**Background**

We spray crops under contract in commercial greenhouses and build our own field equipment. Our crews now pull spray hoses through the rows by hand. We need a battery-driven spraying cart that runs on the greenhouse's heating pipes. Its liquid comes from the grower's pump. One operator takes it from row to row.

**Goals**

- Serve rows of 100 m, from a pump coupling up to 8 m from the row end.
- Travel at 60 m/min or more in the row.
- Spray both crop walls from 0.6 to 2.0 m above the floor, with at least 25 l/min in all.
- Work three hours on a charge.
- Know its place in the row to within 1 m, on wet pipes too.
- Change rows with no more than 250 N of hand force on any control.
- Let one person push a dead cart out of a row.
- At row ends and on the path, stop on touching a person, in either direction. Have an emergency stop at the controls and one at the path end.

**Constraints**

- Pipes: 51 mm outside, 550 mm between centres, up to 90 °C. Their tops are 100 mm above the row floor and 40 mm above the path at the row end.
- Liquid supply: 40 bar, G1/2.
- Electrical system: 24 V, 1,200 W, protected to IP54.
- At most 2.1 m long, 720 mm wide in the row and 2.4 m high.
- At most 350 kg, ready to spray.
- A step load of 1,000 N on the deck and 50 N of tools on a shelf.
- Wet floors, humid air and crop-protection liquids.
- 60 carts a year, from a steel fabrication shop with a small assembly crew. No moulds or casting patterns will be made for this cart.

# The design

### Where the liquid travels

At 60 m/min and 25 l/min, a 100 m row takes 42 l. A tank for six rows would hold 250 kg of the 350 kg allowed, so the liquid comes by hose.

A reel standing on the path would make the cart drag the hose. The 120 m of filled half-inch hose weighs 44 kg. With friction of 0.6, the 100 m in the row would pull 37 × 9.81 × 0.6 = 218 N at the far end, a lot to ask of wet pipes. With the reel on the cart, the hose lies still on the floor. The cart pays it out going in, then reverses, sprays and winds it up.

The boom leads and the reel trails. Two 32 kg batteries at the front balance the reel, so each axle carries about half of an estimated 300 kg.

### Rolling on pipes and on the path

Each wheel has a 110 mm roller for the pipe and a 210 mm disc outside it. The disc is the flange in the row and the tyre on the path. It hangs 50 mm below the roller, so it clears the row floor by 50 mm. The roller passes 10 mm over the low pipe end and takes the load as the pipe rises. The discs leave 4.5 mm beside each pipe.

The rollers are nylon, for pipes at 90 °C. At 240 a year they are turned from bar. A steel hub takes the key and the end bolt, so the nylon is only a tread.

The C45 axles are 25 mm, with 20 mm wheel seats. On the path a quarter of the weight acts 66 mm outside the inner end of the key slot, where the seat is weakest: 736 × 66 / 640 = 76 MPa. If one wheel of a pair lifts, this doubles. Each turn reverses it, and the slot and the sharp shoulder behind it raise it locally, so the fatigue strength has to be worked out before release.

The 500 W travel motor gives 19 N m at 200 rpm through a worm gearbox on the front axle. That is 69 m/min and 19 / 0.055 = 345 N on the pipes. Going in, the cart needs 80 N for the hose and about 59 N for rolling (2% of its weight). The driven axle carries about 1,470 N, so it needs a grip of about 0.1. Where the pipe rises 1 in 8, climbing adds 1,470 / 8 = 184 N, and the grip needed is about 0.22.

The driven rollers can slip, so they don't measure distance. A free 105 mm acetal wheel on a trailing arm rides on one pipe. Its three steel targets give a count every 110 mm. A second switch sees the arm lift, which tells the controller that there is a rail below.

### Keeping the hose tight, not stretched

The drum is 330 mm across and 214 mm wide. A self-reversing screw lays the hose at 32 × 19/30 = 20.3 mm per reel turn, just over its 19 mm diameter. A second motor with end switches could do this too, but it could lose step with the reel; a chain can't.

One 192 mm stroke takes 9.5 turns. Nine layers stacked without nesting hold 134 m and reach a radius of 336 mm, inside the 359 mm flanges.

Winding at 100 N on the outer layer takes 100 × 0.327 = 33 N m, plus about 2 N m for the guide. The 400 W motor gives 39 N m after its 17:38 chain. With that 33 N m held constant, the innermost layer would pull about 190 N. The controller therefore sets the torque for each layer from the measured distance. A friction clutch slips at 43 N m if the hose snags. At 67 rpm the innermost layer winds 74 m/min, faster than the cart travels.

The reel shaft is 316 stainless because the liquid runs through it to a brass swivel. The flanges are 2 mm sheet, stiffened by rims rolled from tube, and six tie rods clamp them over the drum. The bearing lugs are open to the front, so the whole reel slides into its stand on the bench.

### Changing rows by hand

Lifting one end onto castors would take half the weight, 1,470 N. Instead, one lever swings down four 100 mm wheels that roll sideways. They raise the cart 20 mm and stop 16° past dead centre, where the cart's weight holds them, so no latch is needed.

The hardest moment is when the near wheels touch down. They lead the far ones, because links from 100 mm uprights on the far shaft drive their 84 mm arms. The cart then tips about its far discs, and the near wheels take about 0.7 of its weight: 2,943 × 0.7 × 0.059 = 122 N m. Their arms turn about 1.23 times as fast as the lever, so a grip 0.76 m out needs 122 × 1.23 / 0.76 = 197 N. The two springs that hold the wheels up add about 2 × 60 × 0.1 / 0.76 = 16 N, which makes 213 N before friction.

The lever's links push on the long lift shaft near its middle with about 162 / 0.064 = 2,500 N. At 35 mm diameter over 777 mm this bends it about 1.6 mm; at 30 mm it would be about 3 mm. It is turned down to 30 mm only at its ends.

### A narrow frame from sawn tube

The chassis is 1,550 × 410 mm, in 50 × 30 × 3 mm S235 tube on edge. With the whole weight at mid-span between the axles, each rail sees 448 N m, or about 83 MPa. The nearest deck-screw hole, 109 mm away, sees about the same. Welded sleeves keep the through-bolts from crushing the tubes.

Brackets are laser-cut, and folded where they need a flange. One jig-welded frame carries the front hoop, the cabinet supports and the lift hangers. The reel stand is a separate weldment, bolted on, so the reel and its guide can be built on a bench.

### Spraying the two walls

Six pairs of 80° nozzles stand 294 mm apart on a 22 × 2 mm stainless boom, from 575 to 2,045 mm. At the cart's side line, 268 mm from the tips, each fan is 450 mm tall, so neighbours overlap. Twelve size 03 tips give 12 × 1.18 × √(15/3) = 32 l/min at 15 bar. I estimate that 15 bar remain after the hose and fittings. At 40 bar the boom wall sees 4 × 18 / (2 × 2) = 18 MPa, and up to about three times that beside a nozzle port. The flat 2 mm end cap sees more, about 1.24 × 4 × (9 / 2)² = 100 MPa.

### Power, cables and stopping

Two 12 V, 110 Ah batteries sit in a drawer that rolls out 200 mm to the side. A 63 A fuse allows 1,512 W; both drives at rated load take 48 A, or 1,152 W.

The PLC, the two motor controllers and the safety relay are bought units in a 500 × 400 × 200 mm steel cabinet. Cables enter through glands in its floor. Those of the drives, valve and switches run down behind one support leg, and the rear ones go on along the near rail, through grommets. The battery leads have slack for removing the hood.

Both stop buttons and the bumper switch feed the safety relay on two channels. It disables the drives, sets the brake and shuts the spray valve. The front bumper bar moves 51 mm before its buffers. That suits only a creep speed of 15 m/min, used off the rails and over the last 2 m of a row.

Straight under its arms the bar would stand 85 mm behind the nozzles, and a standing person would meet them first. The arms therefore have feet that carry it 150 mm further forward. There it leads the nozzles by 64 mm, and still by 12 mm when pushed in. Its overhanging weight takes 17 N at the bumper's spring, which is fitted with 36 N. On the way into a row the bar clears pipes that rise by up to 1 in 8.

### Building and servicing it

The coated frame gets its inserts first, then the lift, filter and valve, bumper, axles, reel motor and deck. The finished reel stand follows, then the batteries, cabinet, boom and cables. Three screws free the front chain cover to reach both chains and the clutch. A hand lever releases the travel brake, and the two-start worm can run backwards.

### Check against the brief

The changes that this list calls for aren't in the model yet, and the cart can't be released without them.

- **Hose reach:** met, 120 m for 108 m.
- **Speed:** met by the drive's rating, 69 m/min; grip on wet pipes is to be tested.
- **Spray height:** met, about 0.4 to 2.3 m on the pipes. The lower boom bracket cuts off the bottom edge of one far-side fan, but the fan below covers that strip.
- **Flow:** to be tested; 32 l/min if 15 bar remain.
- **Three hours:** to be tested. Using 80% of 2,640 Wh allows an average of 704 W, if the batteries give their full 110 Ah that fast; their maker must confirm it.
- **Place within 1 m:** to be tested; 1% wear of the measuring wheel uses it all.
- **Hand force:** to be tested; friction could use up the 37 N in hand. The cart also tilts on the way up, as its near side rises first.
- **Pushing a dead cart:** to be tested, since the worm's drag is unknown.
- **Stopping on touch:** missed. Nothing senses contact at the rear. At the front the bar leads the nozzles, but the stopping distance from creep is to be tested. The bar is also only about 0.1 m above the path, so a person who leans or reaches towards the cart can still meet a nozzle first; how to sense that has to be worked out. The rear needs a bumper of its own. How it leads the hose guide within the 217 mm of length that is left, and keeps clear of the hose, has to be worked out. The two stop buttons must then share one of the safety relay's three inputs, in series, to free one for the rear.
- **Emergency stops:** met, on the cabinet door and above the hose guide.
- **Pipes:** met, for the given size, spacing and heights. Standing on pipes at 90 °C is to be tested, as the plastic treads may take a flat.
- **G1/2 supply:** met. The hose comes with a screw-on G1/2 union nut for its free end, and a double nipple in case the pump's outlet has a female thread. The nut goes on once the hose is through the guide, as it can't pass the 22 mm between the rollers.
- **40 bar:** to be tested. The nozzle bodies are rated at exactly 40 bar. The anti-drip caps are ordered for 40 bar too, since one that bursts would spray the operator.
- **24 V, 1,200 W:** the voltage is met; the power is to be tested. Both drives at rated load leave 48 W for the controls, whose supply allows 96 W. At its 60 A peak the travel motor alone takes 1,440 W, so the controllers' current limits must be set to keep the total within 1,200 W.
- **IP54:** missed at the battery box, which needs open vents for charging gas. Its vents and drains must get filter grilles rated IP54, and its hood a seal. The hood must then be off while charging, as the filters hold back the gas; whether enough air passes for what forms afterwards has to be worked out. The cabinet is bought to IP66 with an IP65 panel; the motors, valve, battery gauge, buttons and battery connector are ordered to IP54. The two door locks sit inside the door's seal and have no stated protection, so they must be ordered to IP54 too. The bolts through the cabinet's back and floor need sealing washers.
- **Size:** met. It is 1,883 mm long, 653 mm wide and 2,162 mm high on the pipes. On the path the lowered lever reaches 0.8 m from the centreline, a tripping hazard. Its handle must draw off once the cart is up, as the weight holds the wheels without it; the joint has to be worked out for the full hand force.
- **Mass:** estimated at 300 kg, to be weighed.
- **Deck, 1,000 N:** to be tested; the 3 mm sheet spans 150 mm at most.
- **Shelf, 50 N:** met. At its front edge the load puts 50 × 450 / (2 × 2 × 48² / 6) = 15 MPa in the side walls, whose DC01 yields at 140 MPa or more.
- **Wet floors, humid air and spray liquids:** to be tested. The frame is powder-coated, but its tubes are bare inside and have open vents, and the chains and sprockets are plain steel. The tubes must get cavity wax, and the chains and sprockets a corrosion-resistant finish or grade.
- **60 a year without moulds or patterns:** no moulds or patterns is met, as no piece made for the cart is moulded or cast. Whether the small crew can finish five carts a month isn't shown; the hours for each have to be worked out.

design.py (build123d, millimetres) builds the pieces and their assembly, and ends with product, the parts list, where each made piece names the folder of its shop programs. Its other words: bodies: what moves as one, the first standing still; joins: how the copies of a body hold; joints: a tree, each at 0 in the pose drawn; stops: copies that meet at the end of a range; loops: pins that close a linkage; couples: gears, screws, belts and cables; rolls: how it runs on the floor; springs: their two ends; cables: drawn only; order: each copy with the way it comes from, and how far; show: about six seconds of the product at work; along: threaded on before the wire is fixed; carries: the load of its use; yearly: how many are made in a year; spec: the ratings, loads, sizes and flows of such a product; drives: what moves each axis; tools: tool points with their payload; unit: two parts of one bought reducer or screw. Part 1 of 6:

FILE: design.py
"""Greenhouse pipe-rail spraying cart with hose reel. x runs from the boom to the reel;"near" is -y."""

import math
from collections import namedtuple
from contextlib import contextmanager

from build123d import *


SIDES = (-1, 1)  # near, far
THIN, SKIN, SHEET, STRIP, PLATE, HEAVY = 1.5, 2, 3, 4, 5, 8  # stock thicknesses
PITCH = {3: 0.5, 4: 0.7, 5: 0.8, 6: 1, 8: 1.25, 10: 1.5}  # ISO 261 coarse
CLEAR = {3: 3.4, 4: 4.5, 5: 5.5, 6: 6.6, 8: 9, 10: 11}  # ISO 273 medium
KEY = {15: (5, 5, 3), 20: (6, 6, 3.5), 25: (8, 7, 4), 30: (8, 7, 4)}  # DIN 6885 by shaft: width, height, depth
G_HALF, G_HALF_PITCH, G_QUARTER, G_QUARTER_PITCH = 20.96, 1.814, 13.16, 1.337  # ISO 228 pipe threads
G_HALF_DRILL, G_HALF_CORE, G_QUARTER_DRILL = 18.5, 19.1, 11.8
SENSOR_D, SENSOR_PITCH, SENSOR_L, SENSOR_HOLE = 12, 1, 50, 12.5  # M12 x 1 inductive switches
PIVOT_PLAY, WELD_PLAY = 0.4, 0.2
RIVET_NUT_HOLE, RIVET_NUT_HEAD, CLINCH_HOLE, TIE_HOLE = 9, 10.2, 8.7, 6.5  # for M6 rivet nuts, M6 clinch nuts and cable ties

# Chassis
TUBE_A, TUBE_B, TUBE_WALL, TUBE_R = 50, 30, 3, 4
LENGTH, WIDTH, TOP = 1550, 410, 295
UNDER = TOP - TUBE_A
RAIL_Z, RAIL_Y, INSIDE = TOP - TUBE_A / 2, (WIDTH - TUBE_B) / 2, WIDTH / 2 - TUBE_B
FLAT_A, FLAT_B = 40, 20  # axle tubes and battery tracks
BEARER_X = (507, 644, 1010, 1190)
TRACK_X = (81, 405)
LOOM, FEED_LINE, DUCT_D = (-152, 268), (-102, 265), 25  # y, z of cables and hose under the deck
BOLT_SLEEVE = {8: (12, 1.5), 10: (16, 2.5)}  # tube and wall of the sleeves that keep bolts from crushing a tube; welded in and dressed flush
SLEEVE_HOLE = {bolt: d for bolt, (d, _) in BOLT_SLEEVE.items()}
VENT_D, WAY_D = 4, 14  # vents and cable ways in tubes
BAY_X0, BAY_X1 = 1408, LENGTH - TUBE_B  # plate under the reel's motor and the valves

# Front hoop and cabinet supports
HOOP_TOP, SHELF, SUPPORT_X = 1500, 965, 440
SOCKET_X, SOCKET_Y, SOCKET_Z, SOCKET_PLATE_H, SOCKET_HOLES = 46, -128, 708, 74, 42
KERB_X, KERB = 437, 40
RISER_X, RISER_Y = 462, (-152, -132)  # where the rear and the front cables go down through the kerb
RISER_HOLE = (DUCT_D, DUCT_D + RISER_Y[1] - RISER_Y[0])
LEG_TIE_Z, POST_TIE_Z = (560, 850), 928  # cable ties

# Deck
DECK_X0, DECK_X1, DECK_W, DECK_T = 492, 1230, 394, 3
DIMPLE_D, DIMPLE_H, DIMPLE_HOLE, DIMPLE_PITCH, DIMPLE_ROW = 24, 2.5, 16, 48, 40
DECK_SCREWS = [(x, s * 186) for x in (620, 1027) for s in SIDES]
SLOT_W, SLOT_Y0, SLOT_Y1 = 44, -46, 150

# Running gear, for 51 mm heating pipes
GAUGE, AXLE_X, AXLE_D, SEAT_D = 550, (120, 1338), 25, 20
DISC_D, DISC_T, DISC_BOLT_R, DISC_TURN = 210, 10, 40, 58
ROLLER_D, ROLLER_L, ROLLER_HOLE, ROLLER_SINK, SEAT_PLAY = 110, 70, 10.2, (20, 10), 0.04
HUB_D, HUB_SPIGOT, ROLLER_SLEEVE = 35, 32, (10, 1.5)  # sleeve: tube and wall
ROLLER_BORE = HUB_D - 0.1  # press fit
WHEEL_WASHER = (10.5, 30, 5)
AXLE_Z, DISC_Y = DISC_D / 2, GAUGE / 2 + 30
SHOULDER_Y, AXLE_END = DISC_Y - ROLLER_L, DISC_Y + DISC_T - 1
WHEEL_KEY_L, WHEEL_KEY_Y, DRIVE_KEY_L = 56, 272, 70
AXLE_TUBE_DX, CARRIER_Y, CARRIER_BOLT_Y, BEARING_TURN = 45, 196, 155, -35
CARRIER_TOP = UNDER - FLAT_B
GEARBOX_W, GEARBOX_R, GEARBOX_BOLT_R, WORM_OFFSET, MOTOR_D = 90, 44, 35, 40, 82
TORQUE_Z = 205

# Measuring wheel
FEELER_PIVOT, FEELER_L, FEELER_ANGLE, FEELER_LIFT = (54, 20), 90, -32, 25  # pivot from the rear axle
FEELER_BOSS_D, FEELER_PIN_L, FEELER_BAR, FEELER_BAR_Y = 25, 120, (80, 10), -112
TAIL_BAR, TAIL_L, TAIL_ANGLE, TAIL_Y = (30, 10), 80, 105, -171
METER_D, METER_W, METER_AXLE_L, TARGET_R, TARGET = 105, 24, 246, 33, (22, 10)
TARGET_SLOT = [size - 0.09 for size in TARGET]  # press fit
TARGET_PIN = (2.5, 24)  # ISO 8752
METER_BEARING, METER_SEAT, METER_BORE, METER_NECK, METER_GROOVE = (15, 35, 11), 15.6, 30, (20, 15), (3, 2)  # bearing: 6202
CLIP_GROOVE, CLIP_Z = (37, 1.6), METER_BEARING[2] - METER_SEAT  # DIN 472
METER_SEAT_D = METER_BEARING[1] - 0.08  # press fit
RAIL_SENSOR = (12, 164, 199)  # from the rear axle, the middle and the floor

# Lift
STATION_X, STATION_GAP, LIFT_Y, LIFT_Z = (519, 1133), 168, 190, 110
LIFT_SHAFT_D, PILOT_L, PIVOT_SCREW_L, PIVOT_BUSH = 30, 8, 20, (12, 14, 9, 20, 1)  # bush: bore, outside, length, flange
LIFT_SPAN_D, LIFT_END_L, LIFT_CONE_L = 35, 125, 10  # the lift shaft between its stations
WAIST_AT, WAIST_W, WAIST_R = 57, 22, 60  # from the crank pin: where the lever links pass the lift shaft with the lever down
END_FLOAT, FORK_PLAY = 1.5, 1.25  # on each side, for welding and coating
ARM_L, ARM_DX, UPRIGHT_L, LIFT_PIN_D = 84, 32, 100, 12
LIFT_WHEEL_D, LIFT_WHEEL_W = 100, 40
FINGER_L, FINGER_W, FINGER_ANGLE, ROCKER_STOP_D, ROCKER_STOP_L = 34, 16, 45, 10, 22  # keep the raised rockers 14 degrees short of dead centre
LEVER_X, LEVER_Z, LEVER_D, LEVER_GAP = 805, 268, 28, 90
LEG_L, LEG_START, LEG_ANGLE, HANDLE_L, HANDLE_ANGLE = 180, 18, 22, 740, 95
# 220 N at the grip lift the cart 20 mm. All four wheel arms end 16 degrees past upright, where the cart's weight holds the lever on its stop.
HEEL_L, HEEL_W, CRANK_L, CRANK_ANGLE, LEVER_SWING, STOP_D = 68, 34, 66, 188, 100, 16
SPRING_AT, SPRING_LUG, SPRING_DX, SPRING_PIN_D, SPRING_EYE = 75, (160, 268), 17, 8, 7

# Bumper
BUMPER_X, BUMPER_Z, BUMPER_LINK_L, BUMPER_DROP, BUMPER_LEAN = (-87, -40), 390, 188, 285, 4.5
BUMPER_W, BUMPER_LINK_W, BUMPER_BRACKET_Y, BUMPER_SWING = 640, 26, 197.5, 10  # 51 mm at the bar
BUMPER_REACH = 150  # from the arms forward to the bar, which leads the nozzles by 64 mm, and by 12 mm when pushed in
STRAP_X, STRAP_H = 15, 28
BUMPER_SENSOR_Y, BUMPER_SENSOR_GAP, SAFETY_SWITCH_L, BUMPER_GUIDE_L = -65, 2.5, 70, 70
BUFFER_D, BUFFER_H, BUFFER_STUD = 20, 15, 18

# Batteries
BOX_X, HOOD_L, HOOD_W, HOOD_H = 242, 360, 342, 296
TRAY_Z, TRAY_RIM, TRAY_H = TOP + PLATE, 6, 40
BATTERY, BATTERY_GAP, POST_Y = (171, 330, 215), 10, 125
EAR_X, TRAY_ROLLER, TRAY_ROLLER_Y, LOCK_X = (78, 400), (10, 26, 8), 192, 212  # rollers: 6000
DRAWER_TRAVEL, DRAWER_PLAY, ROLLER_SPACER = 200, 1, 4
SUPPORT_ROLLER_Y, HOLD_DOWN_Y, DRAWER_STOP_Y = -160, 128, -145
TAB_Z, LOCK_PIN_D, LOCK_HOLE, LOCK_LIFT = TRAY_Z + 2 * SHEET, 8, 8.5, 22
HOOD_GLANDS = ((238, -146), (238, -112))
HOOD_VENT, HOOD_VENT_PITCH, HOOD_VENT_ROWS = (40, 8), 46, (14, 235)  # 21 cm2 a row let charging gas out of the tray's back

# Cabinet
CAB_X, CAB_D, CAB_W, CAB_H, CAB_LIP = 185, 187, 400, 500, 18
DOOR_GAP, DOOR_D, SEAL_T = 3.3, 13, 5  # the seal is squeezed by a third
DOOR_X, CAB_Z = CAB_X + CAB_D + DOOR_GAP + DOOR_D, SHELF + CAB_H / 2
LOCKS = ((-155, 152), (-155, -152))  # y, z from the door's middle, as the next three
SCREEN, STOP_AT, START_AT = (5, 152), (-35, 44), (40, 44)
SCREEN_SIZE, SCREEN_CUT, BUTTON_HOLE = (112, 100), (100, 88), 22.3  # buttons to IEC 60947-5-1
METER_AT, METER_CUT, METER_HOLES = (269, 1016), (36, 24), 46  # battery gauge: x, z
HINGE_DZ, HINGE_R, HINGE_LEAF = 170, 5, (16, 5.5)
CAB_FEET = [(x, s * 186) for x in (215, 335) for s in SIDES]
PANEL, PANEL_T, PANEL_GAP, PANEL_BOLTS = (350, 440), 6, 10, (320, 410)  # mounting plate
PANEL_X = CAB_X + THIN + PANEL_GAP + PANEL_T
DIN_Z, DRIVER_Z, DRIVER_Y, TERMINAL_Z = 160, 0, 85, -138  # from the plate's middle
DIN_L, DRIVER_HOLES = (320, 180), 124
BOARD, BOARD_AT, BOARD_HOLES, BOARD_LIFT = (110, 70, 1.6), (85, TERMINAL_Z), (100, 60), 10
FIELD_PLUGS = ("brake", "pulse switch", "rail switch", "valve")  # along the board's lower edge
POLES, POLE_PITCH, CONNECTOR_H = {"safety relay": 3, "pulse switch": 3, "rail switch": 3, "PLC": 8}, 3.81, 19  # the others have two poles
BOARD_PLUGS = {name: (24 * k - 36, -26) for k, name in enumerate(FIELD_PLUGS)} | {"supply": (-38, 26), "PLC": (-13, 26), "safety relay": (18, 26), "contactor": (36, 26)}
CAB_GLANDS = {"battery plus": (290, -136), "battery minus": (270, -110), "reel plus": (300, -92), "reel minus": (270, -76),
              "travel plus": (300, -58), "travel minus": (270, -42), "bumper switch": (300, -16), "rear stop": (335, -4)}
CAB_GLANDS |= {name: (300 + 35 * (k % 2), BOARD_AT[0] + BOARD_PLUGS[name][0]) for k, name in enumerate(FIELD_PLUGS)}
STAY_Z, STAY_BOLT_Y, FLAT_H, U_BOLT_SPAN = 1444, 145, 30, 57

# Boom
BOOM_X, BOOM_D, BOOM_WALL = -100, 22, 2
BOOM_Z0, BOOM_Z1, BOOM_SOCKET = 500, 2110, (28, 22)
NOZZLE_Z = [575 + 294 * k for k in range(6)]
NOZZLE_DX, NOZZLE_TIP, NOZZLE_PORT, BRACKET_Z = 52, 58, 7, (803, 1372)
HOSE_D, HOSE_BORE = 19, 12.5
P_CLIP_D, P_CLIP_W, P_CLIP_REACH, GUSSET_CLIP = 25, 15, 20, (1346, 364)

# Reel stand
POST_X, STAND_Y, STAND_TOP = 1310, 175, 1330
STAND_IN, FOOT_TOP = STAND_Y - TUBE_B / 2, TOP + STRIP
GUSSET_X0, GUSSET_X1, GUSSET_TOP, FOOT_BOLT_X, FOOT_BOLT_Y = 1238, 1546, 713, (1258, 1469), 188
SHELF_TRAY_L, SHELF_TRAY_H, SHELF_TRAY_Z = 450, 48, 1168
LUG_Y = 170.5

# Reel
REEL_X, REEL_Y, REEL_Z, REEL_W, REEL_TURN = 1224, -14, 740, 214, 4
REEL_D, RIM_D, RIM_WALL, HUB_DISC_D = 768, 25, 1.5, 370
DRUM_D, DRUM_SLOT, TIE_D = 330, (80, 26), 12
TIE_R = DRUM_D / 2 - SKIN - TIE_D / 2
REEL_SHAFT_D, REEL_SHAFT_END, REEL_SHAFT_PLAY = 30, 200, 0.02
REEL_BORE, REEL_BORE_L, SWIVEL_SEAT, OUTLET_Y, OUTLET_THREAD = 12.5, 110, (16, 22), -100, 13.5
OUTLET_TURN, TAIL_BEND, TAIL_CLIP_TURN = -30, 75, 55  # the hose leaves the drum on a tangent, between two tie rods
BOSS_D, BOSS_L, BOSS_SPIGOT = 50, 22, 44
REEL_KEYS = ((-137, 20), (112, 70))  # y, length
HOSE_TURNS, HOSE_LAYERS = 11, 8
Chain = namedtuple("Chain", "pitch links roller inner outer pin width height tooth n1 n2")  # ISO 606; sprocket 1 is on the reel
REEL_CHAIN, REEL_CHAIN_Y, MOTOR_ANGLE = Chain(12.7, 98, 8.51, 7.75, 11.3, 4.45, 17, 11.8, 7.2, 38, 17), 125, -65  # 08B-1
GUIDE_CHAIN, GUIDE_CHAIN_Y = Chain(9.525, 130, 6.35, 5.72, 8.5, 3.28, 13.5, 8.2, 5.3, 19, 30), 144  # 06B-1
CLUTCH_D, CLUTCH_BORE, CLUTCH_SEAT, CLUTCH_ENDS = 50, 20, 30, (-15, 23)  # ends: from the chain

COVER_Y, COVER_BOLTS, COVER_RIM = STAND_IN - STRIP, ((1352, 560), (1385, 470)), 39
COVER_DROP, COVER_HUB_HOLES = 48, (62, 72)  # floor below the motor's shaft; holes round the reel's hub and the clutch
COVER_SCREWS = ((190, -48), (70, -62), (-74, -16))  # from the reel's axis: toward the motor, and across

# Hose guide
HEAD_X1, HEAD_Z0, HEAD_Z1, HEAD_BOLT_Z, SLANT = 1556, 1075, 1308, (1109, 1277), 61.5
ROD_D, ROD_OFFSET, ADJUST_OFFSET = 16, 64, 87
SCREW_D, SCREW_LEAD, JOURNAL_D, TRAVERSE = 28, 32, 15, 192
CARRIAGE_END = TRAVERSE / 2 + 2  # the collars stand beyond the points where the follower turns back
SLEEVE_D, SLEEVE_L, SLEEVE_BUSH, CARRIAGE_DY, GUARD_Y = 25, 48, (16, 18, 12, 24, 1), 16.5, 122
FAIRLEAD_X, FAIRLEAD_Z, FAIRLEAD_TOP, FAIRLEAD_GAP = 1599, (902, 1066), 1246, 38
YOKE_W, YOKE_R, GUIDE_ROLLER_D, GUIDE_ROLLER_BORE, GUIDE_ROLLER_AT = 59, 8, 42, 8.2, (30, 30)
GUIDE_ROLLER_EDGE = 3
UPRIGHT_D, UPRIGHT_WALL, ROLLER_PIN_D = 16, 1.8, 12
WEB_X, WEB_T, WEB_BOLT_Z = 1570, 10, (1106, 1205)
ROOF_BOLTS, ROOF_Z = ((1470, 1288), (1526, 1283)), 1304
STOP_ARM_FOOT, STOP_BOX_AT, STOP_BOX_TILT, STOP_BOX = (1370, 1170), (1511, 1333), 15, (70, 54)

# Filter and valve in the rear bay
FILTER_X, FILTER_Y, FILTER_HEAD, FILTER_HEAD_H, INLET_TURN = 1488, -25, 56, 32, 235
LINE_Z = UNDER + STRIP + FILTER_HEAD_H / 2

# Two-bolt flange bearings
Unit = namedtuple("Unit", "length width bolts hole flange hub height bore ring ring_l grub back")  # grub: the set screw's height; back: the cup behind the flange
AXLE_UNIT = Unit(124, 70, 99, 12, 14, 27, 35.8, 25, 33.7, 34.1, 31.8, 0)  # UCFT205
SCREW_UNIT = Unit(81, 56, 63.5, 7, 9.5, 18, 25.5, 15, 24.6, 22, 21.5, 0)  # SBLF202
REEL_UNIT = Unit(113, 82, 90.5, 11, 5.2, 11.6, 24.6, 30, 40, 30, 18.6, 6.4)  # PFL206

X, Y, Z = Vector(1, 0, 0), Vector(0, 1, 0), Vector(0, 0, 1)
CUT, FOOT = Mode.SUBTRACT, (Align.CENTER, Align.CENTER, Align.MIN)
S235, S355, DC01, INOX, ACETAL, NYLON, ALU = "mild steel S235", "structural steel S355", "steel DC01", "stainless steel 316", "acetal (POM)", "PA6", "aluminium 5052-H32"
GREY, GREEN, BLACK, LIGHT, ZINC, BRIGHT = "#566470 paint", "#35982f paint", "#1b1b1d paint", "#c8cbc8 paint", "zinc steel", "stainless steel"


def polar(r, degrees, origin=(0, 0)):
    return (origin[0] + r * math.cos(math.radians(degrees)), origin[1] + r * math.sin(math.radians(degrees)))


def bearing_of(a, b):
    """The direction from point a to point b, in degrees."""
    return math.degrees(math.atan2(b[1] - a[1], b[0] - a[0]))


def pitch_radius(chain, teeth):
    return chain.pitch / 2 / math.sin(math.pi / teeth)


def chain_centres(chain):
    """The distance between the sprockets at which the chain is taut, and the slant of its runs."""
    c = chain.links * chain.pitch / 2
    for _ in range(20):
        a = math.asin((pitch_radius(chain, chain.n1) - pitch_radius(chain, chain.n2)) / c)
        c = (chain.links - chain.n1 * (0.5 + a / math.pi) - chain.n2 * (0.5 - a / math.pi)) * chain.pitch / 2 / math.cos(a)
    return c, math.degrees(a)


# Places that follow from the sizes
MOTOR_AT = polar(chain_centres(REEL_CHAIN)[0], MOTOR_ANGLE, (REEL_X, REEL_Z))
SCREW_AT = polar(chain_centres(GUIDE_CHAIN)[0], SLANT, (REEL_X, REEL_Z))
LEVER_AT, NEAR_PIVOT, FAR_PIVOT = (0, LEVER_Z), (-LIFT_Y, LIFT_Z), (LIFT_Y, LIFT_Z)
HEEL_PIN, KNEE, CRANK_PIN = (-HEEL_L, LEVER_Z), polar(LEG_L, LEG_ANGLE, LEVER_AT), polar(CRANK_L, CRANK_ANGLE, FAR_PIVOT)
NEAR_WHEEL, FAR_WHEEL, UPRIGHT_PIN = (ARM_L - LIFT_Y, LIFT_Z), (LIFT_Y - ARM_L, LIFT_Z), (LIFT_Y, LIFT_Z + UPRIGHT_L)
CROSS_ANGLE = bearing_of(NEAR_WHEEL, UPRIGHT_PIN)
SPRING_PIN = polar(SPRING_AT, CROSS_ANGLE, NEAR_WHEEL)
SPRING_ANGLE = bearing_of(SPRING_PIN, SPRING_LUG)
KNEE_MITRE = (HANDLE_ANGLE - LEG_ANGLE) / 2
ROCKER_STOP = polar((FINGER_W + ROCKER_STOP_D) / 2 + PIVOT_PLAY, FINGER_ANGLE + 90, polar(FINGER_L - 4, FINGER_ANGLE))  # from the rocker's axis
PIVOT_GAP = END_FLOAT + PIVOT_BUSH[4]
ROCKER_L, LEVER_HUB_L = STATION_GAP - 2 * PIVOT_GAP, LEVER_GAP - 2 * PIVOT_GAP
LIFT_SHAFT_L = ROCKER_L + STATION_X[1] - STATION_X[0]
FEELER_AT = (AXLE_X[1] + FEELER_PIVOT[0], AXLE_Z + FEELER_PIVOT[1])
METER_CENTRE = polar(FEELER_L, FEELER_ANGLE, FEELER_AT)
METER_FACE = -GAUGE / 2 - METER_W / 2
FEELER_Y = PLATE - CARRIER_Y + FEELER_PIN_L / 2
FEELER_STOP = polar((TAIL_BAR[1] + LIFT_PIN_D) / 2, TAIL_ANGLE - 90, polar(28, TAIL_ANGLE, FEELER_AT))
BUMPER_PINS = [polar(BUMPER_LINK_L, -90 - BUMPER_LEAN, (x, BUMPER_Z)) for x in BUMPER_X]
STRAP_Z, STRAP_Y = BUMPER_PINS[0][1], BUMPER_BRACKET_Y - 1.5 * PLATE - 2
BUMPER_ARM_Y, SPRING_PLATE_X = BUMPER_BRACKET_Y - PLATE - 1, STRAP_X - PLATE + BUMPER_GUIDE_L
PUSHED = math.radians(BUMPER_SWING - BUMPER_LEAN)
BUFFER_Z = round(BUMPER_Z + BUFFER_D / 2 + (BUMPER_X[1] + BUFFER_H + BUMPER_LINK_W / 2 / math.cos(PUSHED)) / math.tan(PUSHED))
KEEL_X = [x - s * (DRAWER_PLAY + (FLAT_A + HEAVY) / 2) for x, s in zip(TRACK_X, SIDES)]
SUPPORT_ROLLER, HOLD_DOWN = (SUPPORT_ROLLER_Y, TRAY_Z - TRAY_ROLLER[1] / 2), (HOLD_DOWN_Y, TOP - FLAT_B - DRAWER_PLAY - TRAY_ROLLER[1] / 2)
STRIP_Y = (SHEET + PLATE / 2 - STAND_IN, STAND_IN + PLATE / 2)
ROD_Y0, ROD_Y1 = STRIP_Y[0] + PLATE / 2, STRIP_Y[1] - PLATE / 2
SWIVEL_Y = -REEL_SHAFT_END - 30
TAIL_CENTRE = (math.sqrt(((DRUM_D + HOSE_D) / 2 - TAIL_BEND) ** 2 - TAIL_BEND**2), -TAIL_BEND)  # from the reel's axis, with the outlet along x
TAIL_LANDING, TAIL_CLIP = bearing_of((0, 0), TAIL_CENTRE), polar(TAIL_BEND + P_CLIP_REACH, 90 - TAIL_CLIP_TURN, TAIL_CENTRE)


# ---------------------------------------------------------------- features


def outline(*corners, mode=Mode.ADD):
    """A sketched polygon; a corner (x, y, r) is rounded."""
    face = Face(Wire.make_polygon([c[:2] for c in corners]))
    for x, y, r in (c for c in corners if len(c) == 3):
        face = face.fillet_2d(r, [face.vertices().sort_by_distance((x, y, 0))[0]])
    add(face if face.normal_at().Z > 0 else -face, mode=mode)


def holes(d, *points):
    with Locations(*points):
        Circle(d / 2, mode=CUT)


def grid(dx, dy, centre=(0, 0)):
    return [(centre[0] + i * dx / 2, centre[1] + j * dy / 2) for i in SIDES for j in SIDES]


def ring_of(count, r, start=0, centre=(0, 0)):
    return [polar(r, start + 360 * k / count, centre) for k in range(count)]


def arm(end, r0, r1):
    """A sketched lever: a round of r0 at the origin, one of r1 at end, and their tangents."""
    way, spread = bearing_of((0, 0), end), math.degrees(math.acos((r0 - r1) / math.hypot(*end)))
    a, b, c, d = polar(r0, way + spread), polar(r0, way - spread), polar(r1, way - spread, end), polar(r1, way + spread, end)
    add(Face(Wire([Edge.make_three_point_arc(a, polar(-r0, way), b), Edge.make_line(b, c), Edge.make_three_point_arc(c, polar(r1, way, end), d), Edge.make_line(d, a)])))


def turned(*profile, mode=Mode.ADD):
    """Revolves a half section of (radius, z) points about z."""
    with BuildSketch(Plane.XZ) as section:
        outline(*profile)
    revolve(section.sketch, Axis.Z, mode=mode)


def rod(d, z0, z1, *points, plane=Plane.XY, mode=Mode.ADD):
    """Round bosses, or holes, square to a plane."""
    with BuildSketch(plane.offset(z0)) as rounds:
        with Locations(*points or [(0, 0)]):
            Circle(d / 2)
    extrude(rounds.sketch, z1 - z0, mode=mode)


def block(w, h, z0, z1, *points, r=0, plane=Plane.XY, mode=Mode.ADD):
    """Rectangular pads, or pockets, square to a plane."""
    with BuildSketch(plane.offset(z0)) as pads:
        with Locations(*points or [(0, 0)]):
            RectangleRounded(w, h, r) if r else Rectangle(w, h)
    extrude(pads.sketch, z1 - z0, mode=mode)


def hexagon(flats, z0, z1, plane=Plane.XY, mode=Mode.ADD):
    with BuildSketch(plane.offset(z0)) as section:
        RegularPolygon(flats / 2, 6, major_radius=False)
    extrude(section.sketch, z1 - z0, mode=mode)


def sleeve(d, bore, z0, z1, edge=0.5):
    """A turned sleeve with all four edges chamfered."""
    a, b = bore / 2, d / 2
    turned((a, z0 + edge), (a + edge, z0), (b - edge, z0), (b, z0 + edge), (b, z1 - edge), (b - edge, z1), (a + edge, z1), (a, z1 - edge))


def tap_depths(d):
    """Depth of thread and of drilled hole in a blind tapped end."""
    return 2.5 * d + 2, 2.5 * d + 2 + 3 * PITCH[d]


def tapped_end(d, z, way):
    """A blind tapped hole on the axis, from the face at z, along +z or -z."""
    (full, drilled), core = tap_depths(d), round(d - PITCH[d] + 0.01, 1) / 2
    turned((0, z), (d / 2, z), (d / 2, z + way * full), (core, z + way * full), (core, z + way * drilled), (0, z + way * (drilled + 0.6 * core)), mode=CUT)


def tapped_rod(d, length, thread_d):
    """A bar along z, chamfered and tapped at both ends."""
    with BuildPart() as bar:
        Cylinder(d / 2, length, align=FOOT)
        chamfer(bar.edges().filter_by(GeomType.CIRCLE), 0.5)
        tapped_end(thread_d, 0, 1)
        tapped_end(thread_d, length, -1)
    return bar.part


def box_tube(length, w, h):
    """Rectangular tube along x, about the origin: w along y, h along z."""
    block(w, h, -length / 2, length / 2, r=TUBE_R, plane=Plane.YZ)
    block(w - 2 * TUBE_WALL, h - 2 * TUBE_WALL, -length / 2, length / 2, r=TUBE_R - TUBE_WALL, plane=Plane.YZ, mode=CUT)


def rivet_nut_holes(*points, wall=Plane.XY.offset(TUBE_A / 2)):
    """Countersunk holes in a tube on edge: in its top wall, unless another is given."""
    with Locations(*[Location(wall) * Pos(x, y) for x, y in points]):
        add(Solid.make_cylinder(RIVET_NUT_HOLE / 2, 2 * TUBE_WALL, -Plane.XY), mode=CUT)
        add(Solid.make_cone(RIVET_NUT_HEAD / 2, RIVET_NUT_HEAD / 2 - 1, 1, -Plane.XY), mode=CUT)


def fold(a, b, t, angle=90, plane=Plane.XY, radius=None):
    """A bend (of radius t, unless given) on the sheet's edge a to b, growing to the left of it. Gives the plane of the flange: origin in the middle of its root, y outward."""
    p, q = plane.from_local_coords(a), plane.from_local_coords(b)
    up, along, radius = plane.z_dir, (q - p).normalized(), radius or t
    hinge = Axis(p + up * (radius + t if angle > 0 else -radius), along if angle > 0 else -along)
    add(Solid.revolve(Face(Wire.make_polygon([p, q, q + up * t, p + up * t])), abs(angle), hinge))
    swing = Axis((0, 0, 0), hinge.direction)
    return Plane(hinge.position + ((p + q) / 2 - hinge.position).rotate(swing, abs(angle)), along, up.rotate(swing, abs(angle)))


def flange(a, b, t, length, angle=90, plane=Plane.XY, r=0, radius=None):
    """A bend and a flat of that length beyond it, with corners of r."""
    flat, half = fold(a, b, t, angle, plane, radius), math.dist(a, b) / 2
    with BuildSketch(flat) as leaf:
        outline((-half, 0), (half, 0), *[(x, length, r) if r else (x, length) for x in (half, -half)])
    extrude(leaf.sketch, t)
    return flat


def at(x, y, z, up=Z, along=None):
    """The place whose own z points along up, and whose own x along the other way given."""
    return Location(Plane((x, y, z), along if along is not None else Y if abs(up.X) > 0.9 else X - up * up.X, up))


def side(point, y, turn=0, up=-Y):
    """A place in the side view: point is (x, z)."""
    c, s = polar(1, turn)
    return at(point[0], y, point[1], up, Vector(c, 0, s))


def across(x, point, turn=0, up=X):
    """A place in the end view: point is (y, z)."""
    return at(x, *point, up, Vector(0, *polar(1, turn)))


PIECES = {}


def made(name, material, finish, **more):
    """Enters a piece that the shop makes in the parts list."""
    def enter(function):
        PIECES[name] = {"folder": function.__name__.removeprefix("make_"), "material": material, "finish": finish, **more}
        return function
    return enter


def bought(name, sold_as, material, finish, grams, *threads, **more):
    """Enters a bought piece in the parts list."""
    PIECES[name] = {"bought": sold_as, "material": material, "finish": finish, "grams": grams, **({"threads": list(threads)} if threads else {}), **more}
    return lambda function: function


def male(d, start, end, pitch=None):
    start, end = [p if isinstance(p, tuple) else (0, 0, p) for p in (start, end)]
    return {"male": True, "d": d, "pitch": pitch or PITCH[d], "from": start, "to": end}


def female(d, start, end, pitch=None):
    return {**male(d, start, end, pitch), "male": False}


# ---------------------------------------------------------------- welded frame


def mitred_rail(length):
    """A chassis tube, mitred at both ends; its short side is +y."""
    box_tube(length, TUBE_B, TUBE_A)
    for s in SIDES:
        split(bisect_by=Plane((s * (length - TUBE_B) / 2, 0, 0), z_dir=(-s, -1, 0)))


def side_rail(s):
    """The side rail of side s, with its holes for deck, stand and battery lock."""
    def own(x, y):
        return (s * (LENGTH / 2 - x), RAIL_Y - abs(y))
    with BuildPart() as rail:
        mitred_rail(LENGTH)
        rivet_nut_holes(*[own(x, y) for x, y in DECK_SCREWS if y * s > 0])
        rod(SLEEVE_HOLE[8], -TUBE_A, TUBE_A, *[own(x, FOOT_BOLT_Y) for x in FOOT_BOLT_X], mode=CUT)
        if s > 0:
            rod(LOCK_HOLE, 0, TUBE_A, own(LOCK_X, RAIL_Y), mode=CUT)
    return rail.part


@made("Near rail", S235, GREY)
def make_near_rail():
    return side_rail(-1)


@made("Far rail", S235, GREY)
def make_far_rail():
    return side_rail(1)


@made("Front rail", S235, GREY)
def make_front_rail():
    with BuildPart() as rail:
        mitred_rail(WIDTH)
        rod(DUCT_D, -TUBE_B, TUBE_B, (-FEED_LINE[0], FEED_LINE[1] - RAIL_Z), plane=Plane.XZ, mode=CUT)  # for the boom's hose
        rivet_nut_holes(*[(s * BUMPER_ARM_Y, BUFFER_Z - RAIL_Z) for s in SIDES], wall=Plane.XZ.offset(TUBE_B / 2))
    return rail.part


@made("Rear rail", S235, GREY)
def make_rear_rail():
    with BuildPart() as rail:
        mitred_rail(WIDTH)
    return rail.part


@made("Deck bearer", S235, GREY)
def make_deck_bearer():
    with BuildPart() as bearer:
        box_tube(2 * INSIDE, TUBE_B, TUBE_A)
        rod(DUCT_D, -TUBE_B, TUBE_B, *[(y, z - RAIL_Z) for y, z in (LOOM, FEED_LINE)], plane=Plane.XZ, mode=CUT)
    return bearer.part


@made("Axle tube", S235, GREY)
def make_axle_tube():
    with BuildPart() as tube:
        box_tube(WIDTH, FLAT_A, FLAT_B)
        rod(SLEEVE_HOLE[10], -FLAT_B, FLAT_B, *[(s * CARRIER_BOLT_Y, 0) for s in SIDES], mode=CUT)
    return tube.part


def bolt_sleeve(bolt, length):
    d, wall = BOLT_SLEEVE[bolt]
    with BuildPart() as tube:
        Cylinder(d / 2, length)
        Cylinder(d / 2 - wall, length, mode=CUT)
    return tube.part


@made("Bolt sleeve M8", S235, GREY)
def make_bolt_sleeve_m8():
    return bolt_sleeve(8, TUBE_A)


@made("Bolt sleeve M10", S235, GREY)
def make_bolt_sleeve_m10():
    return bolt_sleeve(10, FLAT_B)


def vented_tube(length, w=TUBE_A, h=TUBE_B):
    """A tube that welding shuts at both ends, with a vent in its -z wall."""
    with BuildPart() as tube:
        box_tube(length, w, h)
        rod(VENT_D, -h, 0, mode=CUT)
    return tube.part


def plain_tube(length, w=TUBE_A, h=TUBE_B):
    with BuildPart() as tube:
        box_tube(length, w, h)
    return tube.part


@made("Battery track", S235, GREY)
def make_battery_track():
    return vented_tube(2 * INSIDE, FLAT_A, FLAT_B)


def upright(top, dx, *heights):
    """A tube that stands on the chassis, with holes for cable ties, which also vent it."""
    with BuildPart() as tube:
        box_tube(top - TOP, TUBE_A, TUBE_B)
        rod(TIE_HOLE, 0, TUBE_B, *[(z - (top + TOP) / 2, dx) for z in heights], mode=CUT)
    return tube.part


@made("Hoop post", S235, GREY)
def make_hoop_post():
    return upright(HOOP_TOP - TUBE_B, 0, POST_TIE_Z)


@made("Hoop top", S235, GREY)
def make_hoop_top():
    return vented_tube(2 * INSIDE)


@made("Support leg", S235, GREY)
def make_support_leg():
    return upright(SHELF - TUBE_A, RISER_X - SUPPORT_X - TUBE_A / 2, *LEG_TIE_Z)


def support_arm(s):
    with BuildPart() as tube:
        box_tube(SUPPORT_X - TUBE_A, TUBE_B, TUBE_A)
        rivet_nut_holes(*[(x - (SUPPORT_X + TUBE_A) / 2, y - s * RAIL_Y) for x, y in CAB_FEET if y * s > 0])
    return tube.part


@made("Near support arm", S235, GREY)
def make_near_support_arm():
    return support_arm(-1)


@made("Far support arm", S235, GREY)
def make_far_support_arm():
    return support_arm(1)


def corner_back(radius, width):
    with BuildPart() as back:
        with BuildSketch(Plane.YZ):
            Rectangle(width - SHEET, SHEET, align=(Align.CENTER, Align.MIN))
        revolve(axis=Axis((0, 0, radius), -Y), revolution_arc=90)
    return back.part


def corner_cheek(radius):
    with BuildPart() as cheek:
        with BuildSketch():
            Circle(radius - SHEET)
            Rectangle(radius, radius, align=(Align.MIN, Align.MIN), mode=Mode.INTERSECT)
        extrude(amount=SHEET / 2, both=True)
    return cheek.part


@made("Hoop corner back", S235, GREY)
def make_hoop_corner_back():
    return corner_back(TUBE_B, TUBE_A)


@made("Hoop corner cheek", S235, GREY)
def make_hoop_corner_cheek():
    return corner_cheek(TUBE_B)


@made("Support corner back", S235, GREY)
def make_support_corner_back():
    return corner_back(TUBE_A, TUBE_B)


@made("Support corner cheek", S235, GREY)
def make_support_corner_cheek():
    return corner_cheek(TUBE_A)


@made("Battery kerb", S235, GREY)
def make_battery_kerb():
    with BuildPart() as kerb:
        with BuildSketch():
            outline((2 * SHEET, -INSIDE), (TUBE_A + SHEET, -INSIDE), (TUBE_A + SHEET, INSIDE), (2 * SHEET, INSIDE))
            with Locations((RISER_X - KERB_X, sum(RISER_Y) / 2)):
                RectangleRounded(*RISER_HOLE, 6, mode=CUT)
        extrude(amount=SHEET)
        flange((2 * SHEET, -INSIDE), (2 * SHEET, INSIDE), SHEET, KERB - 2 * SHEET)
    return kerb.part


@made("Socket plate", S235, GREY)
def make_socket_plate():
    half = SOCKET_PLATE_H / 2 - 2 * SKIN
    with BuildPart() as plate:
        with BuildSketch():
            Rectangle(2 * INSIDE, 2 * half)
            holes(36, (-SOCKET_Y, 0))
            holes(CLEAR[4], *grid(SOCKET_HOLES, SOCKET_HOLES, (-SOCKET_Y, 0)))
        extrude(amount=SKIN)
        for s in SIDES:
            flange((-s * INSIDE, s * half), (s * INSIDE, s * half), SKIN, 12)
    return plate.part


@made("Type plate", ALU, "aluminium")
def make_type_plate():
    with BuildPart() as plate:
        block(110, 52, 0, 1, r=2)
    return plate.part


@made("Hanger", S355, GREY)
def make_hanger():
    under, inner = UNDER - LIFT_Z, LIFT_Y - INSIDE
    with BuildPart() as hanger:
        with BuildSketch():
            outline((-inner, -24, 14), (inner + 2, -24, 14), (76, under), (76, under + 44, 6), (inner, under + 44), (inner, under), (-inner, under))
            holes(PIVOT_BUSH[1], (0, 0))
            holes(ROCKER_STOP_D + WELD_PLAY, ROCKER_STOP)
            holes(DUCT_D, (LIFT_Y + LOOM[0], LOOM[1] - LIFT_Z))
        extrude(amount=HEAVY / 2, both=True)
    return hanger.part


LEVER_STOPS = [polar((LEVER_D + STOP_D) / 2, LEG_ANGLE - 90, polar(80, LEG_ANGLE)),  # under the leg, and in the heel's way
               polar((HEEL_W + STOP_D) / 2, LEVER_SWING - 90, polar(-45, LEVER_SWING))]


@made("Lever bearer", S235, GREY)
def make_lever_bearer():
    top, low = TOP - LEVER_Z, UNDER - LEVER_Z
    with BuildPart() as bearer:
        with BuildSketch():
            outline((-INSIDE, top), (-INSIDE, low), (-62, low), (-30, -62, 20), (70, -62, 30), (150, low), (INSIDE, low), (INSIDE, top))
            holes(PIVOT_BUSH[1], (0, 0))
            holes(STOP_D + WELD_PLAY, *LEVER_STOPS)
            holes(DUCT_D, *[(y, z - LEVER_Z) for y, z in (LOOM, FEED_LINE)])
        extrude(amount=HEAVY / 2, both=True)
    return bearer.part


@made("Lever stop", S355, GREY)
def make_lever_stop():
    with BuildPart() as pin:
        Cylinder(STOP_D / 2, LEVER_GAP + 2 * HEAVY + 10)
    return pin.part


@made("Rocker stop", S355, GREY)
def make_rocker_stop():
    with BuildPart() as pin:
        Cylinder(ROCKER_STOP_D / 2, ROCKER_STOP_L, align=FOOT)
    return pin.part


@made("Spring lug", S235, GREY)
def make_spring_lug():  # lies in line with its spring
    c, s = polar(1, SPRING_ANGLE)
    root = (INSIDE - SPRING_LUG[0] - s * SHEET / 2) / c
    with BuildPart() as lug:
        with BuildSketch():
            outline((-9, -8, 7), (root, -12), (root, 12), (-9, 8, 7))
            holes(SPRING_EYE, (0, 0))
        extrude(amount=SHEET / 2, both=True)
    return lug.part


@made("Torque lug", S235, GREY)
def make_torque_lug():
    half = AXLE_TUBE_DX - FLAT_A / 2
    with BuildPart() as lug:
        with BuildSketch():
            outline((-half, -18, 8), (half, -18, 8), (half, UNDER - TORQUE_Z), (-half, UNDER - TORQUE_Z))
            holes(CLEAR[10], (0, 0))
        extrude(amount=PLATE / 2, both=True)
    return lug.part


@made("Bumper bracket", S235, GREY)
def make_bumper_bracket():
    with BuildPart() as bracket:
        with BuildSketch():
            outline((0, 13), (BUMPER_X[0] - 13, 13, 8), (BUMPER_X[0] - 13, -8, 8), (0, -76))
            holes(8 + PIVOT_PLAY, *[(x, 0) for x in BUMPER_X])
        extrude(amount=PLATE / 2, both=True)
    return bracket.part


def hanging_plate(top, hole):
    """Hangs from the frame, with a hole at the height of the bumper's strap."""
    with BuildPart() as plate:
        with BuildSketch():
            outline((-16, -16, 8), (16, -16, 8), (16, top - STRAP_Z), (-16, top - STRAP_Z))
            holes(hole, (0, 0))
        extrude(amount=PLATE)
    return plate.part


@made("Switch plate", S235, GREY)
def make_switch_plate():
    return hanging_plate(RAIL_Z, SENSOR_HOLE)


@made("Spring plate", S235, GREY)
def make_spring_plate():
    return hanging_plate(CARRIER_TOP, 6)


@made("Drawer lug", S235, GREY)
def make_drawer_lug():  # carries a roller under the battery tray, and ends its travel
    root, nose = -INSIDE - SUPPORT_ROLLER_Y, DRAWER_STOP_Y - SUPPORT_ROLLER_Y
    with BuildPart() as lug:
        with BuildSketch():
            outline((root, -34), (nose, -14, 8), (nose, 11), (root, 11))
            holes(10, (0, 0))
        extrude(amount=HEAVY / 2, both=True)
    return lug.part


MOTOR_FEET = [(MOTOR_AT[0] + dx, 138) for dx in (24, 72)]
FILTER_SCREWS = ring_of(2, 31, 45)


@made("Bay plate", S235, GREY)
def make_bay_plate():
    with BuildPart() as plate:
        with BuildSketch():
            Rectangle(BAY_X1 - BAY_X0, 2 * INSIDE, align=(Align.MIN, Align.CENTER))
            holes(46, (FILTER_X - BAY_X0, FILTER_Y))
            holes(CLEAR[5], *[(x + FILTER_X - BAY_X0, y + FILTER_Y) for x, y in FILTER_SCREWS])
            holes(CLEAR[8], *[(x - BAY_X0, y) for x, y in MOTOR_FEET])
        extrude(amount=STRIP)
    return plate.part


def dimples():
    """Middles of the deck's dimples, from its front edge: staggered rows that keep clear of the lever's slot."""
    spots = [(21 + DIMPLE_PITCH * (k + row % 2 / 2), row * DIMPLE_ROW) for row in range(-4, 5) for k in range(15)]
    return [(x, y) for x, y in spots if abs(x + DECK_X0 - LEVER_X) > SLOT_W / 2 + 20 or not SLOT_Y0 - 20 < y < SLOT_Y1 + 20]


@made("Deck", ALU, "aluminium")
def make_deck():
    top, foot = DIMPLE_D / 2, DIMPLE_D / 2 + DIMPLE_H
    with BuildPart() as dimple:
        turned((DIMPLE_HOLE / 2, DIMPLE_H), (top, DIMPLE_H), (foot, 0), (foot, DECK_T), (top, DIMPLE_H + DECK_T), (DIMPLE_HOLE / 2, DIMPLE_H + DECK_T))
    with BuildPart() as deck:
        with BuildSketch():
            Rectangle(DECK_X1 - DECK_X0, DECK_W, align=(Align.MIN, Align.CENTER))
            with Locations((LEVER_X - DECK_X0, (SLOT_Y0 + SLOT_Y1) / 2)):
                Rectangle(SLOT_W, SLOT_Y1 - SLOT_Y0, mode=CUT)
            holes(CLEAR[6], *[(x - DECK_X0, y) for x, y in DECK_SCREWS])
            holes(2 * foot, *dimples())
        extrude(amount=DECK_T)
        with Locations(*dimples()):
            add(dimple.part)
    return deck.part


# ---------------------------------------------------------------- running gear


def keyseat(d, length, z):
    """A closed keyway in a shaft along z, on its +x side."""
    width, _, depth = KEY[d]
    with BuildSketch(Plane.YZ.offset(d / 2 - depth)) as slot:
        with Locations((0, z)):
            SlotOverall(length, width, rotation=90)
    extrude(slot.sketch, depth, mode=CUT)


def keyway_top(d):
    return d / 2 + KEY[d][1] - KEY[d][2] + 0.3


def keyway(d, z0, z1):
    """An open keyway in a bore along z, on its +x side."""
    block(keyway_top(d), KEY[d][0], z0, z1, (keyway_top(d) / 2, 0), mode=CUT)


@made("Wheel carrier", S235, BLACK)
def make_wheel_carrier():
    """Origin on the axle; the web's outer face is z = 0, and the flange points inward, to +z."""
    top = CARRIER_TOP - AXLE_Z - 2 * PLATE
    with BuildPart() as carrier:
        with BuildSketch():
            outline((-70, top), (-70, 10), (-56, -45, 14), (56, -45, 14), (70, 10), (70, top))
            holes(40, (0, 0))
            holes(CLEAR[10], *ring_of(2, AXLE_UNIT.bolts / 2, -BEARING_TURN))
            holes(10.2, *[(AXLE_X[1] - x, z - AXLE_Z) for x, z in (FEELER_AT, FEELER_STOP)])
        extrude(amount=PLATE)
        seat = flange((-70, top), (70, top), PLATE, 50, r=8)
        rod(CLEAR[10], 0, PLATE, *[(s * AXLE_TUBE_DX, CARRIER_Y - CARRIER_BOLT_Y - 2 * PLATE) for s in SIDES], plane=seat, mode=CUT)
        rod(SENSOR_HOLE, 0, PLATE, (-RAIL_SENSOR[0], CARRIER_Y - RAIL_SENSOR[1] - 2 * PLATE), plane=seat, mode=CUT)
    return carrier.part


def axle(driven):
    seat = (SEAT_D - SEAT_PLAY) / 2
    half = [(AXLE_D / 2, SHOULDER_Y - 0.5), (AXLE_D / 2 - 0.5, SHOULDER_Y), (seat, SHOULDER_Y), (seat, AXLE_END - 1), (seat - 1, AXLE_END), (0, AXLE_END)]
    with BuildPart() as shaft:
        turned(*half, *[(r, -z) for r, z in reversed(half)])
        for s in SIDES:
            tapped_end(10, s * AXLE_END, -s)
            keyseat(SEAT_D, WHEEL_KEY_L, s * WHEEL_KEY_Y)
        if driven:
            keyseat(AXLE_D, DRIVE_KEY_L, 0)
    return shaft.part


@made("Drive axle", "steel C45", ZINC)
def make_drive_axle():
    return axle(True)


@made("Rear axle", "steel C45", ZINC)
def make_rear_axle():
    return axle(False)


@made("Wheel disc", S235, BLACK)
def make_wheel_disc():
    with BuildPart() as disc:
        with BuildSketch():
            Circle(DISC_D / 2)
            holes(HUB_SPIGOT + WELD_PLAY, (0, 0))
            holes(6, *ring_of(4, DISC_BOLT_R, DISC_TURN))
        extrude(amount=DISC_T)
    return disc.part


@made("Wheel hub", S355, BLACK)
def make_wheel_hub():
    """Takes the key and the end bolt's pull. The disc is welded on the spigot from outside, and the seam dressed flush."""
    r, spigot, bore, end = HUB_D / 2, HUB_SPIGOT / 2, SEAT_D / 2, ROLLER_L + DISC_T
    with BuildPart() as hub:
        turned((bore, 0.5), (bore + 0.5, 0), (r - 1, 0), (r, 1), (r, ROLLER_L), (spigot, ROLLER_L), (spigot, end - 2), (spigot - 2, end), (bore + 0.5, end), (bore, end - 0.5))
        keyway(SEAT_D, 0, end)
    return hub.part


@made("Rail roller", NYLON, "black plastic")
def make_rail_roller():
    """A nylon tread, for pipes at up to 90 C. Four sunk screws clamp steel sleeves in it to the disc, from the inner face at z = 0."""
    with BuildPart() as roller:
        sleeve(ROLLER_D, ROLLER_BORE, 0, ROLLER_L)
        rod(ROLLER_HOLE, 0, ROLLER_L, *ring_of(4, DISC_BOLT_R, DISC_TURN), mode=CUT)
        rod(ROLLER_SINK[0], 0, ROLLER_SINK[1], *ring_of(4, DISC_BOLT_R, DISC_TURN), mode=CUT)
    return roller.part


@made("Roller sleeve", S235, ZINC)
def make_roller_sleeve():
    d, wall = ROLLER_SLEEVE
    return make_ring(d - 2 * wall, d, ROLLER_L - ROLLER_SINK[1])


@made("Torque arm", S235, ZINC)
def make_torque_arm():
    with BuildPart() as plate:
        with BuildSketch():
            arm((0, TORQUE_Z - AXLE_Z), GEARBOX_R, 18)
            holes(52, (0, 0))
            holes(CLEAR[6], *ring_of(4, GEARBOX_BOLT_R, 45), (0, 52))
            holes(CLEAR[10], (0, TORQUE_Z - AXLE_Z))
        extrude(amount=PLATE / 2, both=True)
    return plate.part


@made("Feeler boss", S235, GREEN)
def make_feeler_boss():
    with BuildPart() as boss:
        sleeve(FEELER_BOSS_D, LIFT_PIN_D + 0.2, 0.25 - FEELER_PIN_L / 2, FEELER_PIN_L / 2 - 0.25)
    return boss.part


@made("Feeler arm", S235, GREEN)
def make_feeler_arm():
    with BuildPart() as bar:
        block(*FEELER_BAR[::-1], 0, FEELER_L - FEELER_BOSS_D, plane=Plane.YZ)
    return bar.part


@made("Feeler tail", S235, GREEN)
def make_feeler_tail():  # the arm's stop, and the rail switch's flag
    with BuildPart() as bar:
        block(*TAIL_BAR[::-1], 0, TAIL_L - FEELER_BOSS_D / 2, plane=Plane.YZ)
    return bar.part


@made("Feeler axle", S235, GREEN)
def make_feeler_axle():
    r, seat, end = FEELER_BOSS_D / 2, METER_BEARING[0] / 2, METER_AXLE_L
    shoulder = end - METER_BEARING[2] + 0.2
    neck, root = METER_NECK[0] / 2, shoulder - METER_NECK[1]
    with BuildPart() as stub:
        turned((0, 0), (r - 0.5, 0), (r, 0.5), (r, root), (neck, root), (neck, shoulder), (seat, shoulder), (seat, end - 0.5), (seat - 0.5, end), (0, end))
        tapped_end(8, end, -1)
    return stub.part

@made("Pulse switch tab", S235, GREEN)
def make_pulse_switch_tab():
    with BuildPart() as tab:
        with BuildSketch():
            arm((TARGET_R, 0), 19, 13)
            holes(FEELER_BOSS_D + WELD_PLAY, (0, 0))
            holes(SENSOR_HOLE, (TARGET_R, 0))
        extrude(amount=PLATE)
    return tab.part


TARGET_AXES = [Rot(0, 0, 120 * k) * at(0, 0, -METER_W / 2, X) for k in range(3)]


@made("Measuring wheel", ACETAL, "white plastic")
def make_measuring_wheel():
    """The outer face is z = 0; the wheel lies below it."""
    r, seat, bore, (width, depth) = METER_D / 2, METER_SEAT_D / 2, METER_BORE / 2, METER_GROOVE
    a, b = (width - METER_W) / 2, -(width + METER_W) / 2
    with BuildPart() as pin_hole:
        pin, floor = TARGET_PIN[0] / 2, r - depth - TARGET_PIN[1] - 1
        turned((0, r), (pin, r), (pin, floor), (0, floor - 0.6 * pin))
    with BuildPart() as wheel:
        turned((seat + 0.5, 0), (r - 2, 0), (r, -2), (r, a), (r - depth, a), (r - depth, b), (r, b), (r, 2 - METER_W), (r - 2, -METER_W), (bore, -METER_W), (bore, -METER_SEAT), (seat, -METER_SEAT), (seat, -0.5))
        with BuildSketch():
            with PolarLocations(TARGET_R, 3):
                SlotOverall(*TARGET_SLOT, rotation=90)
        extrude(amount=-METER_W, mode=CUT)
        rod(CLIP_GROOVE[0], CLIP_Z, CLIP_Z + CLIP_GROOVE[1], mode=CUT)
        with Locations(*TARGET_AXES):
            add(pin_hole.part, mode=CUT)
    return wheel.part


@made("Pulse target", S235, ZINC)
def make_pulse_target():
    with BuildPart() as target:
        with BuildSketch(Plane.XY.offset(-1)):
            SlotOverall(*TARGET, rotation=90)
        extrude(amount=2 - METER_W)
        rod(TARGET_PIN[0], -TARGET[1], TARGET[1], (0, -METER_W / 2), plane=Plane.YZ, mode=CUT)
    return target.part


# ---------------------------------------------------------------- lift


def pivot_shaft(length):
    """Bright bar along z, about the origin. A shoulder screw is located in a pilot bore in each end, and seats on its floor."""
    r = LIFT_PIN_D / 2
    with BuildPart() as shaft:
        Cylinder(LIFT_SHAFT_D / 2, length)
        chamfer(shaft.edges().filter_by(GeomType.CIRCLE), 0.5)
        for s in SIDES:
            end, floor = s * length / 2, s * (length / 2 - PILOT_L)
            tapped_end(10, end, -s)
            turned((0, end), (r + 0.5, end), (r, end - s * 0.5), (r, floor), (0, floor), mode=CUT)
    return shaft.part


@made("Lift shaft", S355, GREEN)
def make_lift_shaft():
    half, r, span = LIFT_SHAFT_L / 2 - LIFT_END_L, LIFT_SHAFT_D / 2, LIFT_SPAN_D / 2
    with BuildPart() as shaft:
        add(pivot_shaft(LIFT_SHAFT_L))
        turned((0, -half), (r, -half), (span, LIFT_CONE_L - half), (span, half - LIFT_CONE_L), (r, half), (0, half))
    return shaft.part


@made("Rocker tube", S355, GREEN)
def make_rocker_tube():
    return pivot_shaft(ROCKER_L)


@made("Lever hub", S355, GREEN)
def make_lever_hub():
    return pivot_shaft(LEVER_HUB_L)


@made("Rocker finger", S355, GREEN)
def make_rocker_finger():  # saddled on the rocker, behind its hanger
    with BuildPart() as finger:
        with BuildSketch():
            arm((FINGER_L, 0), FINGER_W / 2, FINGER_W / 2)
            holes(LIFT_SHAFT_D, (0, 0))
        extrude(amount=PLATE / 2, both=True)
    return finger.part


def crank(*ends, shaft=LIFT_SHAFT_D):
    """A plate that is welded on a pivot shaft, with a pin hole at each end given."""
    with BuildPart() as plate:
        with BuildSketch():
            for end in ends:
                arm(end, shaft / 2 + PLATE, 16)
            holes(shaft + WELD_PLAY, (0, 0))
            holes(LIFT_PIN_D + PIVOT_PLAY, *ends)
        extrude(amount=PLATE / 2, both=True)
    return plate.part


@made("Lift crank", S355, GREEN)
def make_lift_crank():
    return crank((ARM_L, 0))


@made("Lever crank", S355, GREEN)
def make_lever_crank():
    return crank((CRANK_L, 0), shaft=LIFT_SPAN_D)


@made("Bell crank", S355, GREEN)
def make_bell_crank():
    return crank((-ARM_L, 0), (0, UPRIGHT_L))


@made("Cross link", S235, GREEN)
def make_cross_link():
    length = math.dist(NEAR_WHEEL, UPRIGHT_PIN)
    with BuildPart() as link:
        with BuildSketch():
            outline((-20, 20, 18), (length + 20, 20, 18), (length + 20, -18, 18), (length * 0.6, -42, 60), (-20, -18, 18))
            holes(LIFT_PIN_D + PIVOT_PLAY, (0, 0), (length, 0))
            holes(SPRING_PIN_D + WELD_PLAY, (SPRING_AT, 0))
        extrude(amount=STRIP / 2, both=True)
    return link.part


@made("Spring pin", S235, GREEN)
def make_spring_pin():
    with BuildPart() as pin:
        Cylinder(SPRING_PIN_D / 2, 86)
    return pin.part


@made("Lever link", S235, GREEN)
def make_lever_link():
    length = math.dist(HEEL_PIN, CRANK_PIN)
    with BuildPart() as link:
        with BuildSketch():
            arm((length, 0), 18, 13)
            holes(LIFT_PIN_D + PIVOT_PLAY, (0, 0), (length, 0))
            holes(2 * WAIST_R, *[(length - WAIST_AT, s * (WAIST_W / 2 + WAIST_R)) for s in SIDES])
        extrude(amount=PLATE / 2, both=True)
    return link.part


@made("Lever heel", S355, GREEN)
def make_lever_heel():
    half = HEEL_W / 2
    with BuildPart() as heel:
        with BuildSketch():
            arm((-HEEL_L, 0), half, half)
            arm(polar(58, LEG_ANGLE), 24, 9)
            holes(LIFT_SHAFT_D + WELD_PLAY, (0, 0))
            holes(LIFT_PIN_D + PIVOT_PLAY, (-HEEL_L, 0))
        extrude(amount=PLATE / 2, both=True)
    return heel.part


def lever_tube(x0, x1, lean):
    """Round tube along x with the knee's mitre at the origin."""
    with BuildPart() as tube:
        rod(LEVER_D, x0, x1, plane=Plane.YZ)
        rod(LEVER_D - 2 * TUBE_WALL, x0, x1, plane=Plane.YZ, mode=CUT)
        split(bisect_by=Plane((0, 0, 0), z_dir=(*polar(1, lean), 0)))
    return tube.part


@made("Lever leg", S355, GREEN)
def make_lever_leg():
    return lever_tube(LEG_START - LEG_L, LEVER_D, 180 + KNEE_MITRE)


@made("Lever handle", S355, GREEN)
def make_lever_handle():
    return lever_tube(-LEVER_D, HANDLE_L, -KNEE_MITRE)


@made("Lever gusset", S235, GREEN)
def make_lever_gusset():
    with BuildPart() as gusset:
        with BuildSketch():
            outline(polar(6, HANDLE_ANGLE), polar(100, HANDLE_ANGLE), polar(4, HANDLE_ANGLE + 90, polar(100, HANDLE_ANGLE)), polar(4, LEG_ANGLE + 90, polar(-70, LEG_ANGLE)), polar(-70, LEG_ANGLE), polar(-6, LEG_ANGLE))
        extrude(amount=PLATE / 2, both=True)
    return gusset.part


# ---------------------------------------------------------------- bumper


@made("Bumper bar", S235, GREEN)
def make_bumper_bar():
    return plain_tube(BUMPER_W - 6, FLAT_A, FLAT_B)


@made("Bumper arm", S355, GREEN)
def make_bumper_arm():
    half = BUMPER_LINK_W / 2
    with BuildPart() as link:
        with BuildSketch():
            foot, toe = BUMPER_DROP - BUMPER_LINK_W, -BUMPER_REACH - half
            outline((-half, -half, 10), (foot, -half, 10), (foot, toe, 10), (BUMPER_DROP, toe), (BUMPER_DROP, half, 10), (-half, half, 10))
            holes(8 + PIVOT_PLAY, (0, 0), (BUMPER_LINK_L, 0))
        extrude(amount=PLATE / 2, both=True)
    return link.part


@made("Bumper link", S235, GREEN)
def make_bumper_link():
    with BuildPart() as link:
        with BuildSketch():
            arm((BUMPER_LINK_L, 0), BUMPER_LINK_W / 2, BUMPER_LINK_W / 2)
            holes(8 + PIVOT_PLAY, (0, 0), (BUMPER_LINK_L, 0))
        extrude(amount=PLATE / 2, both=True)
    return link.part
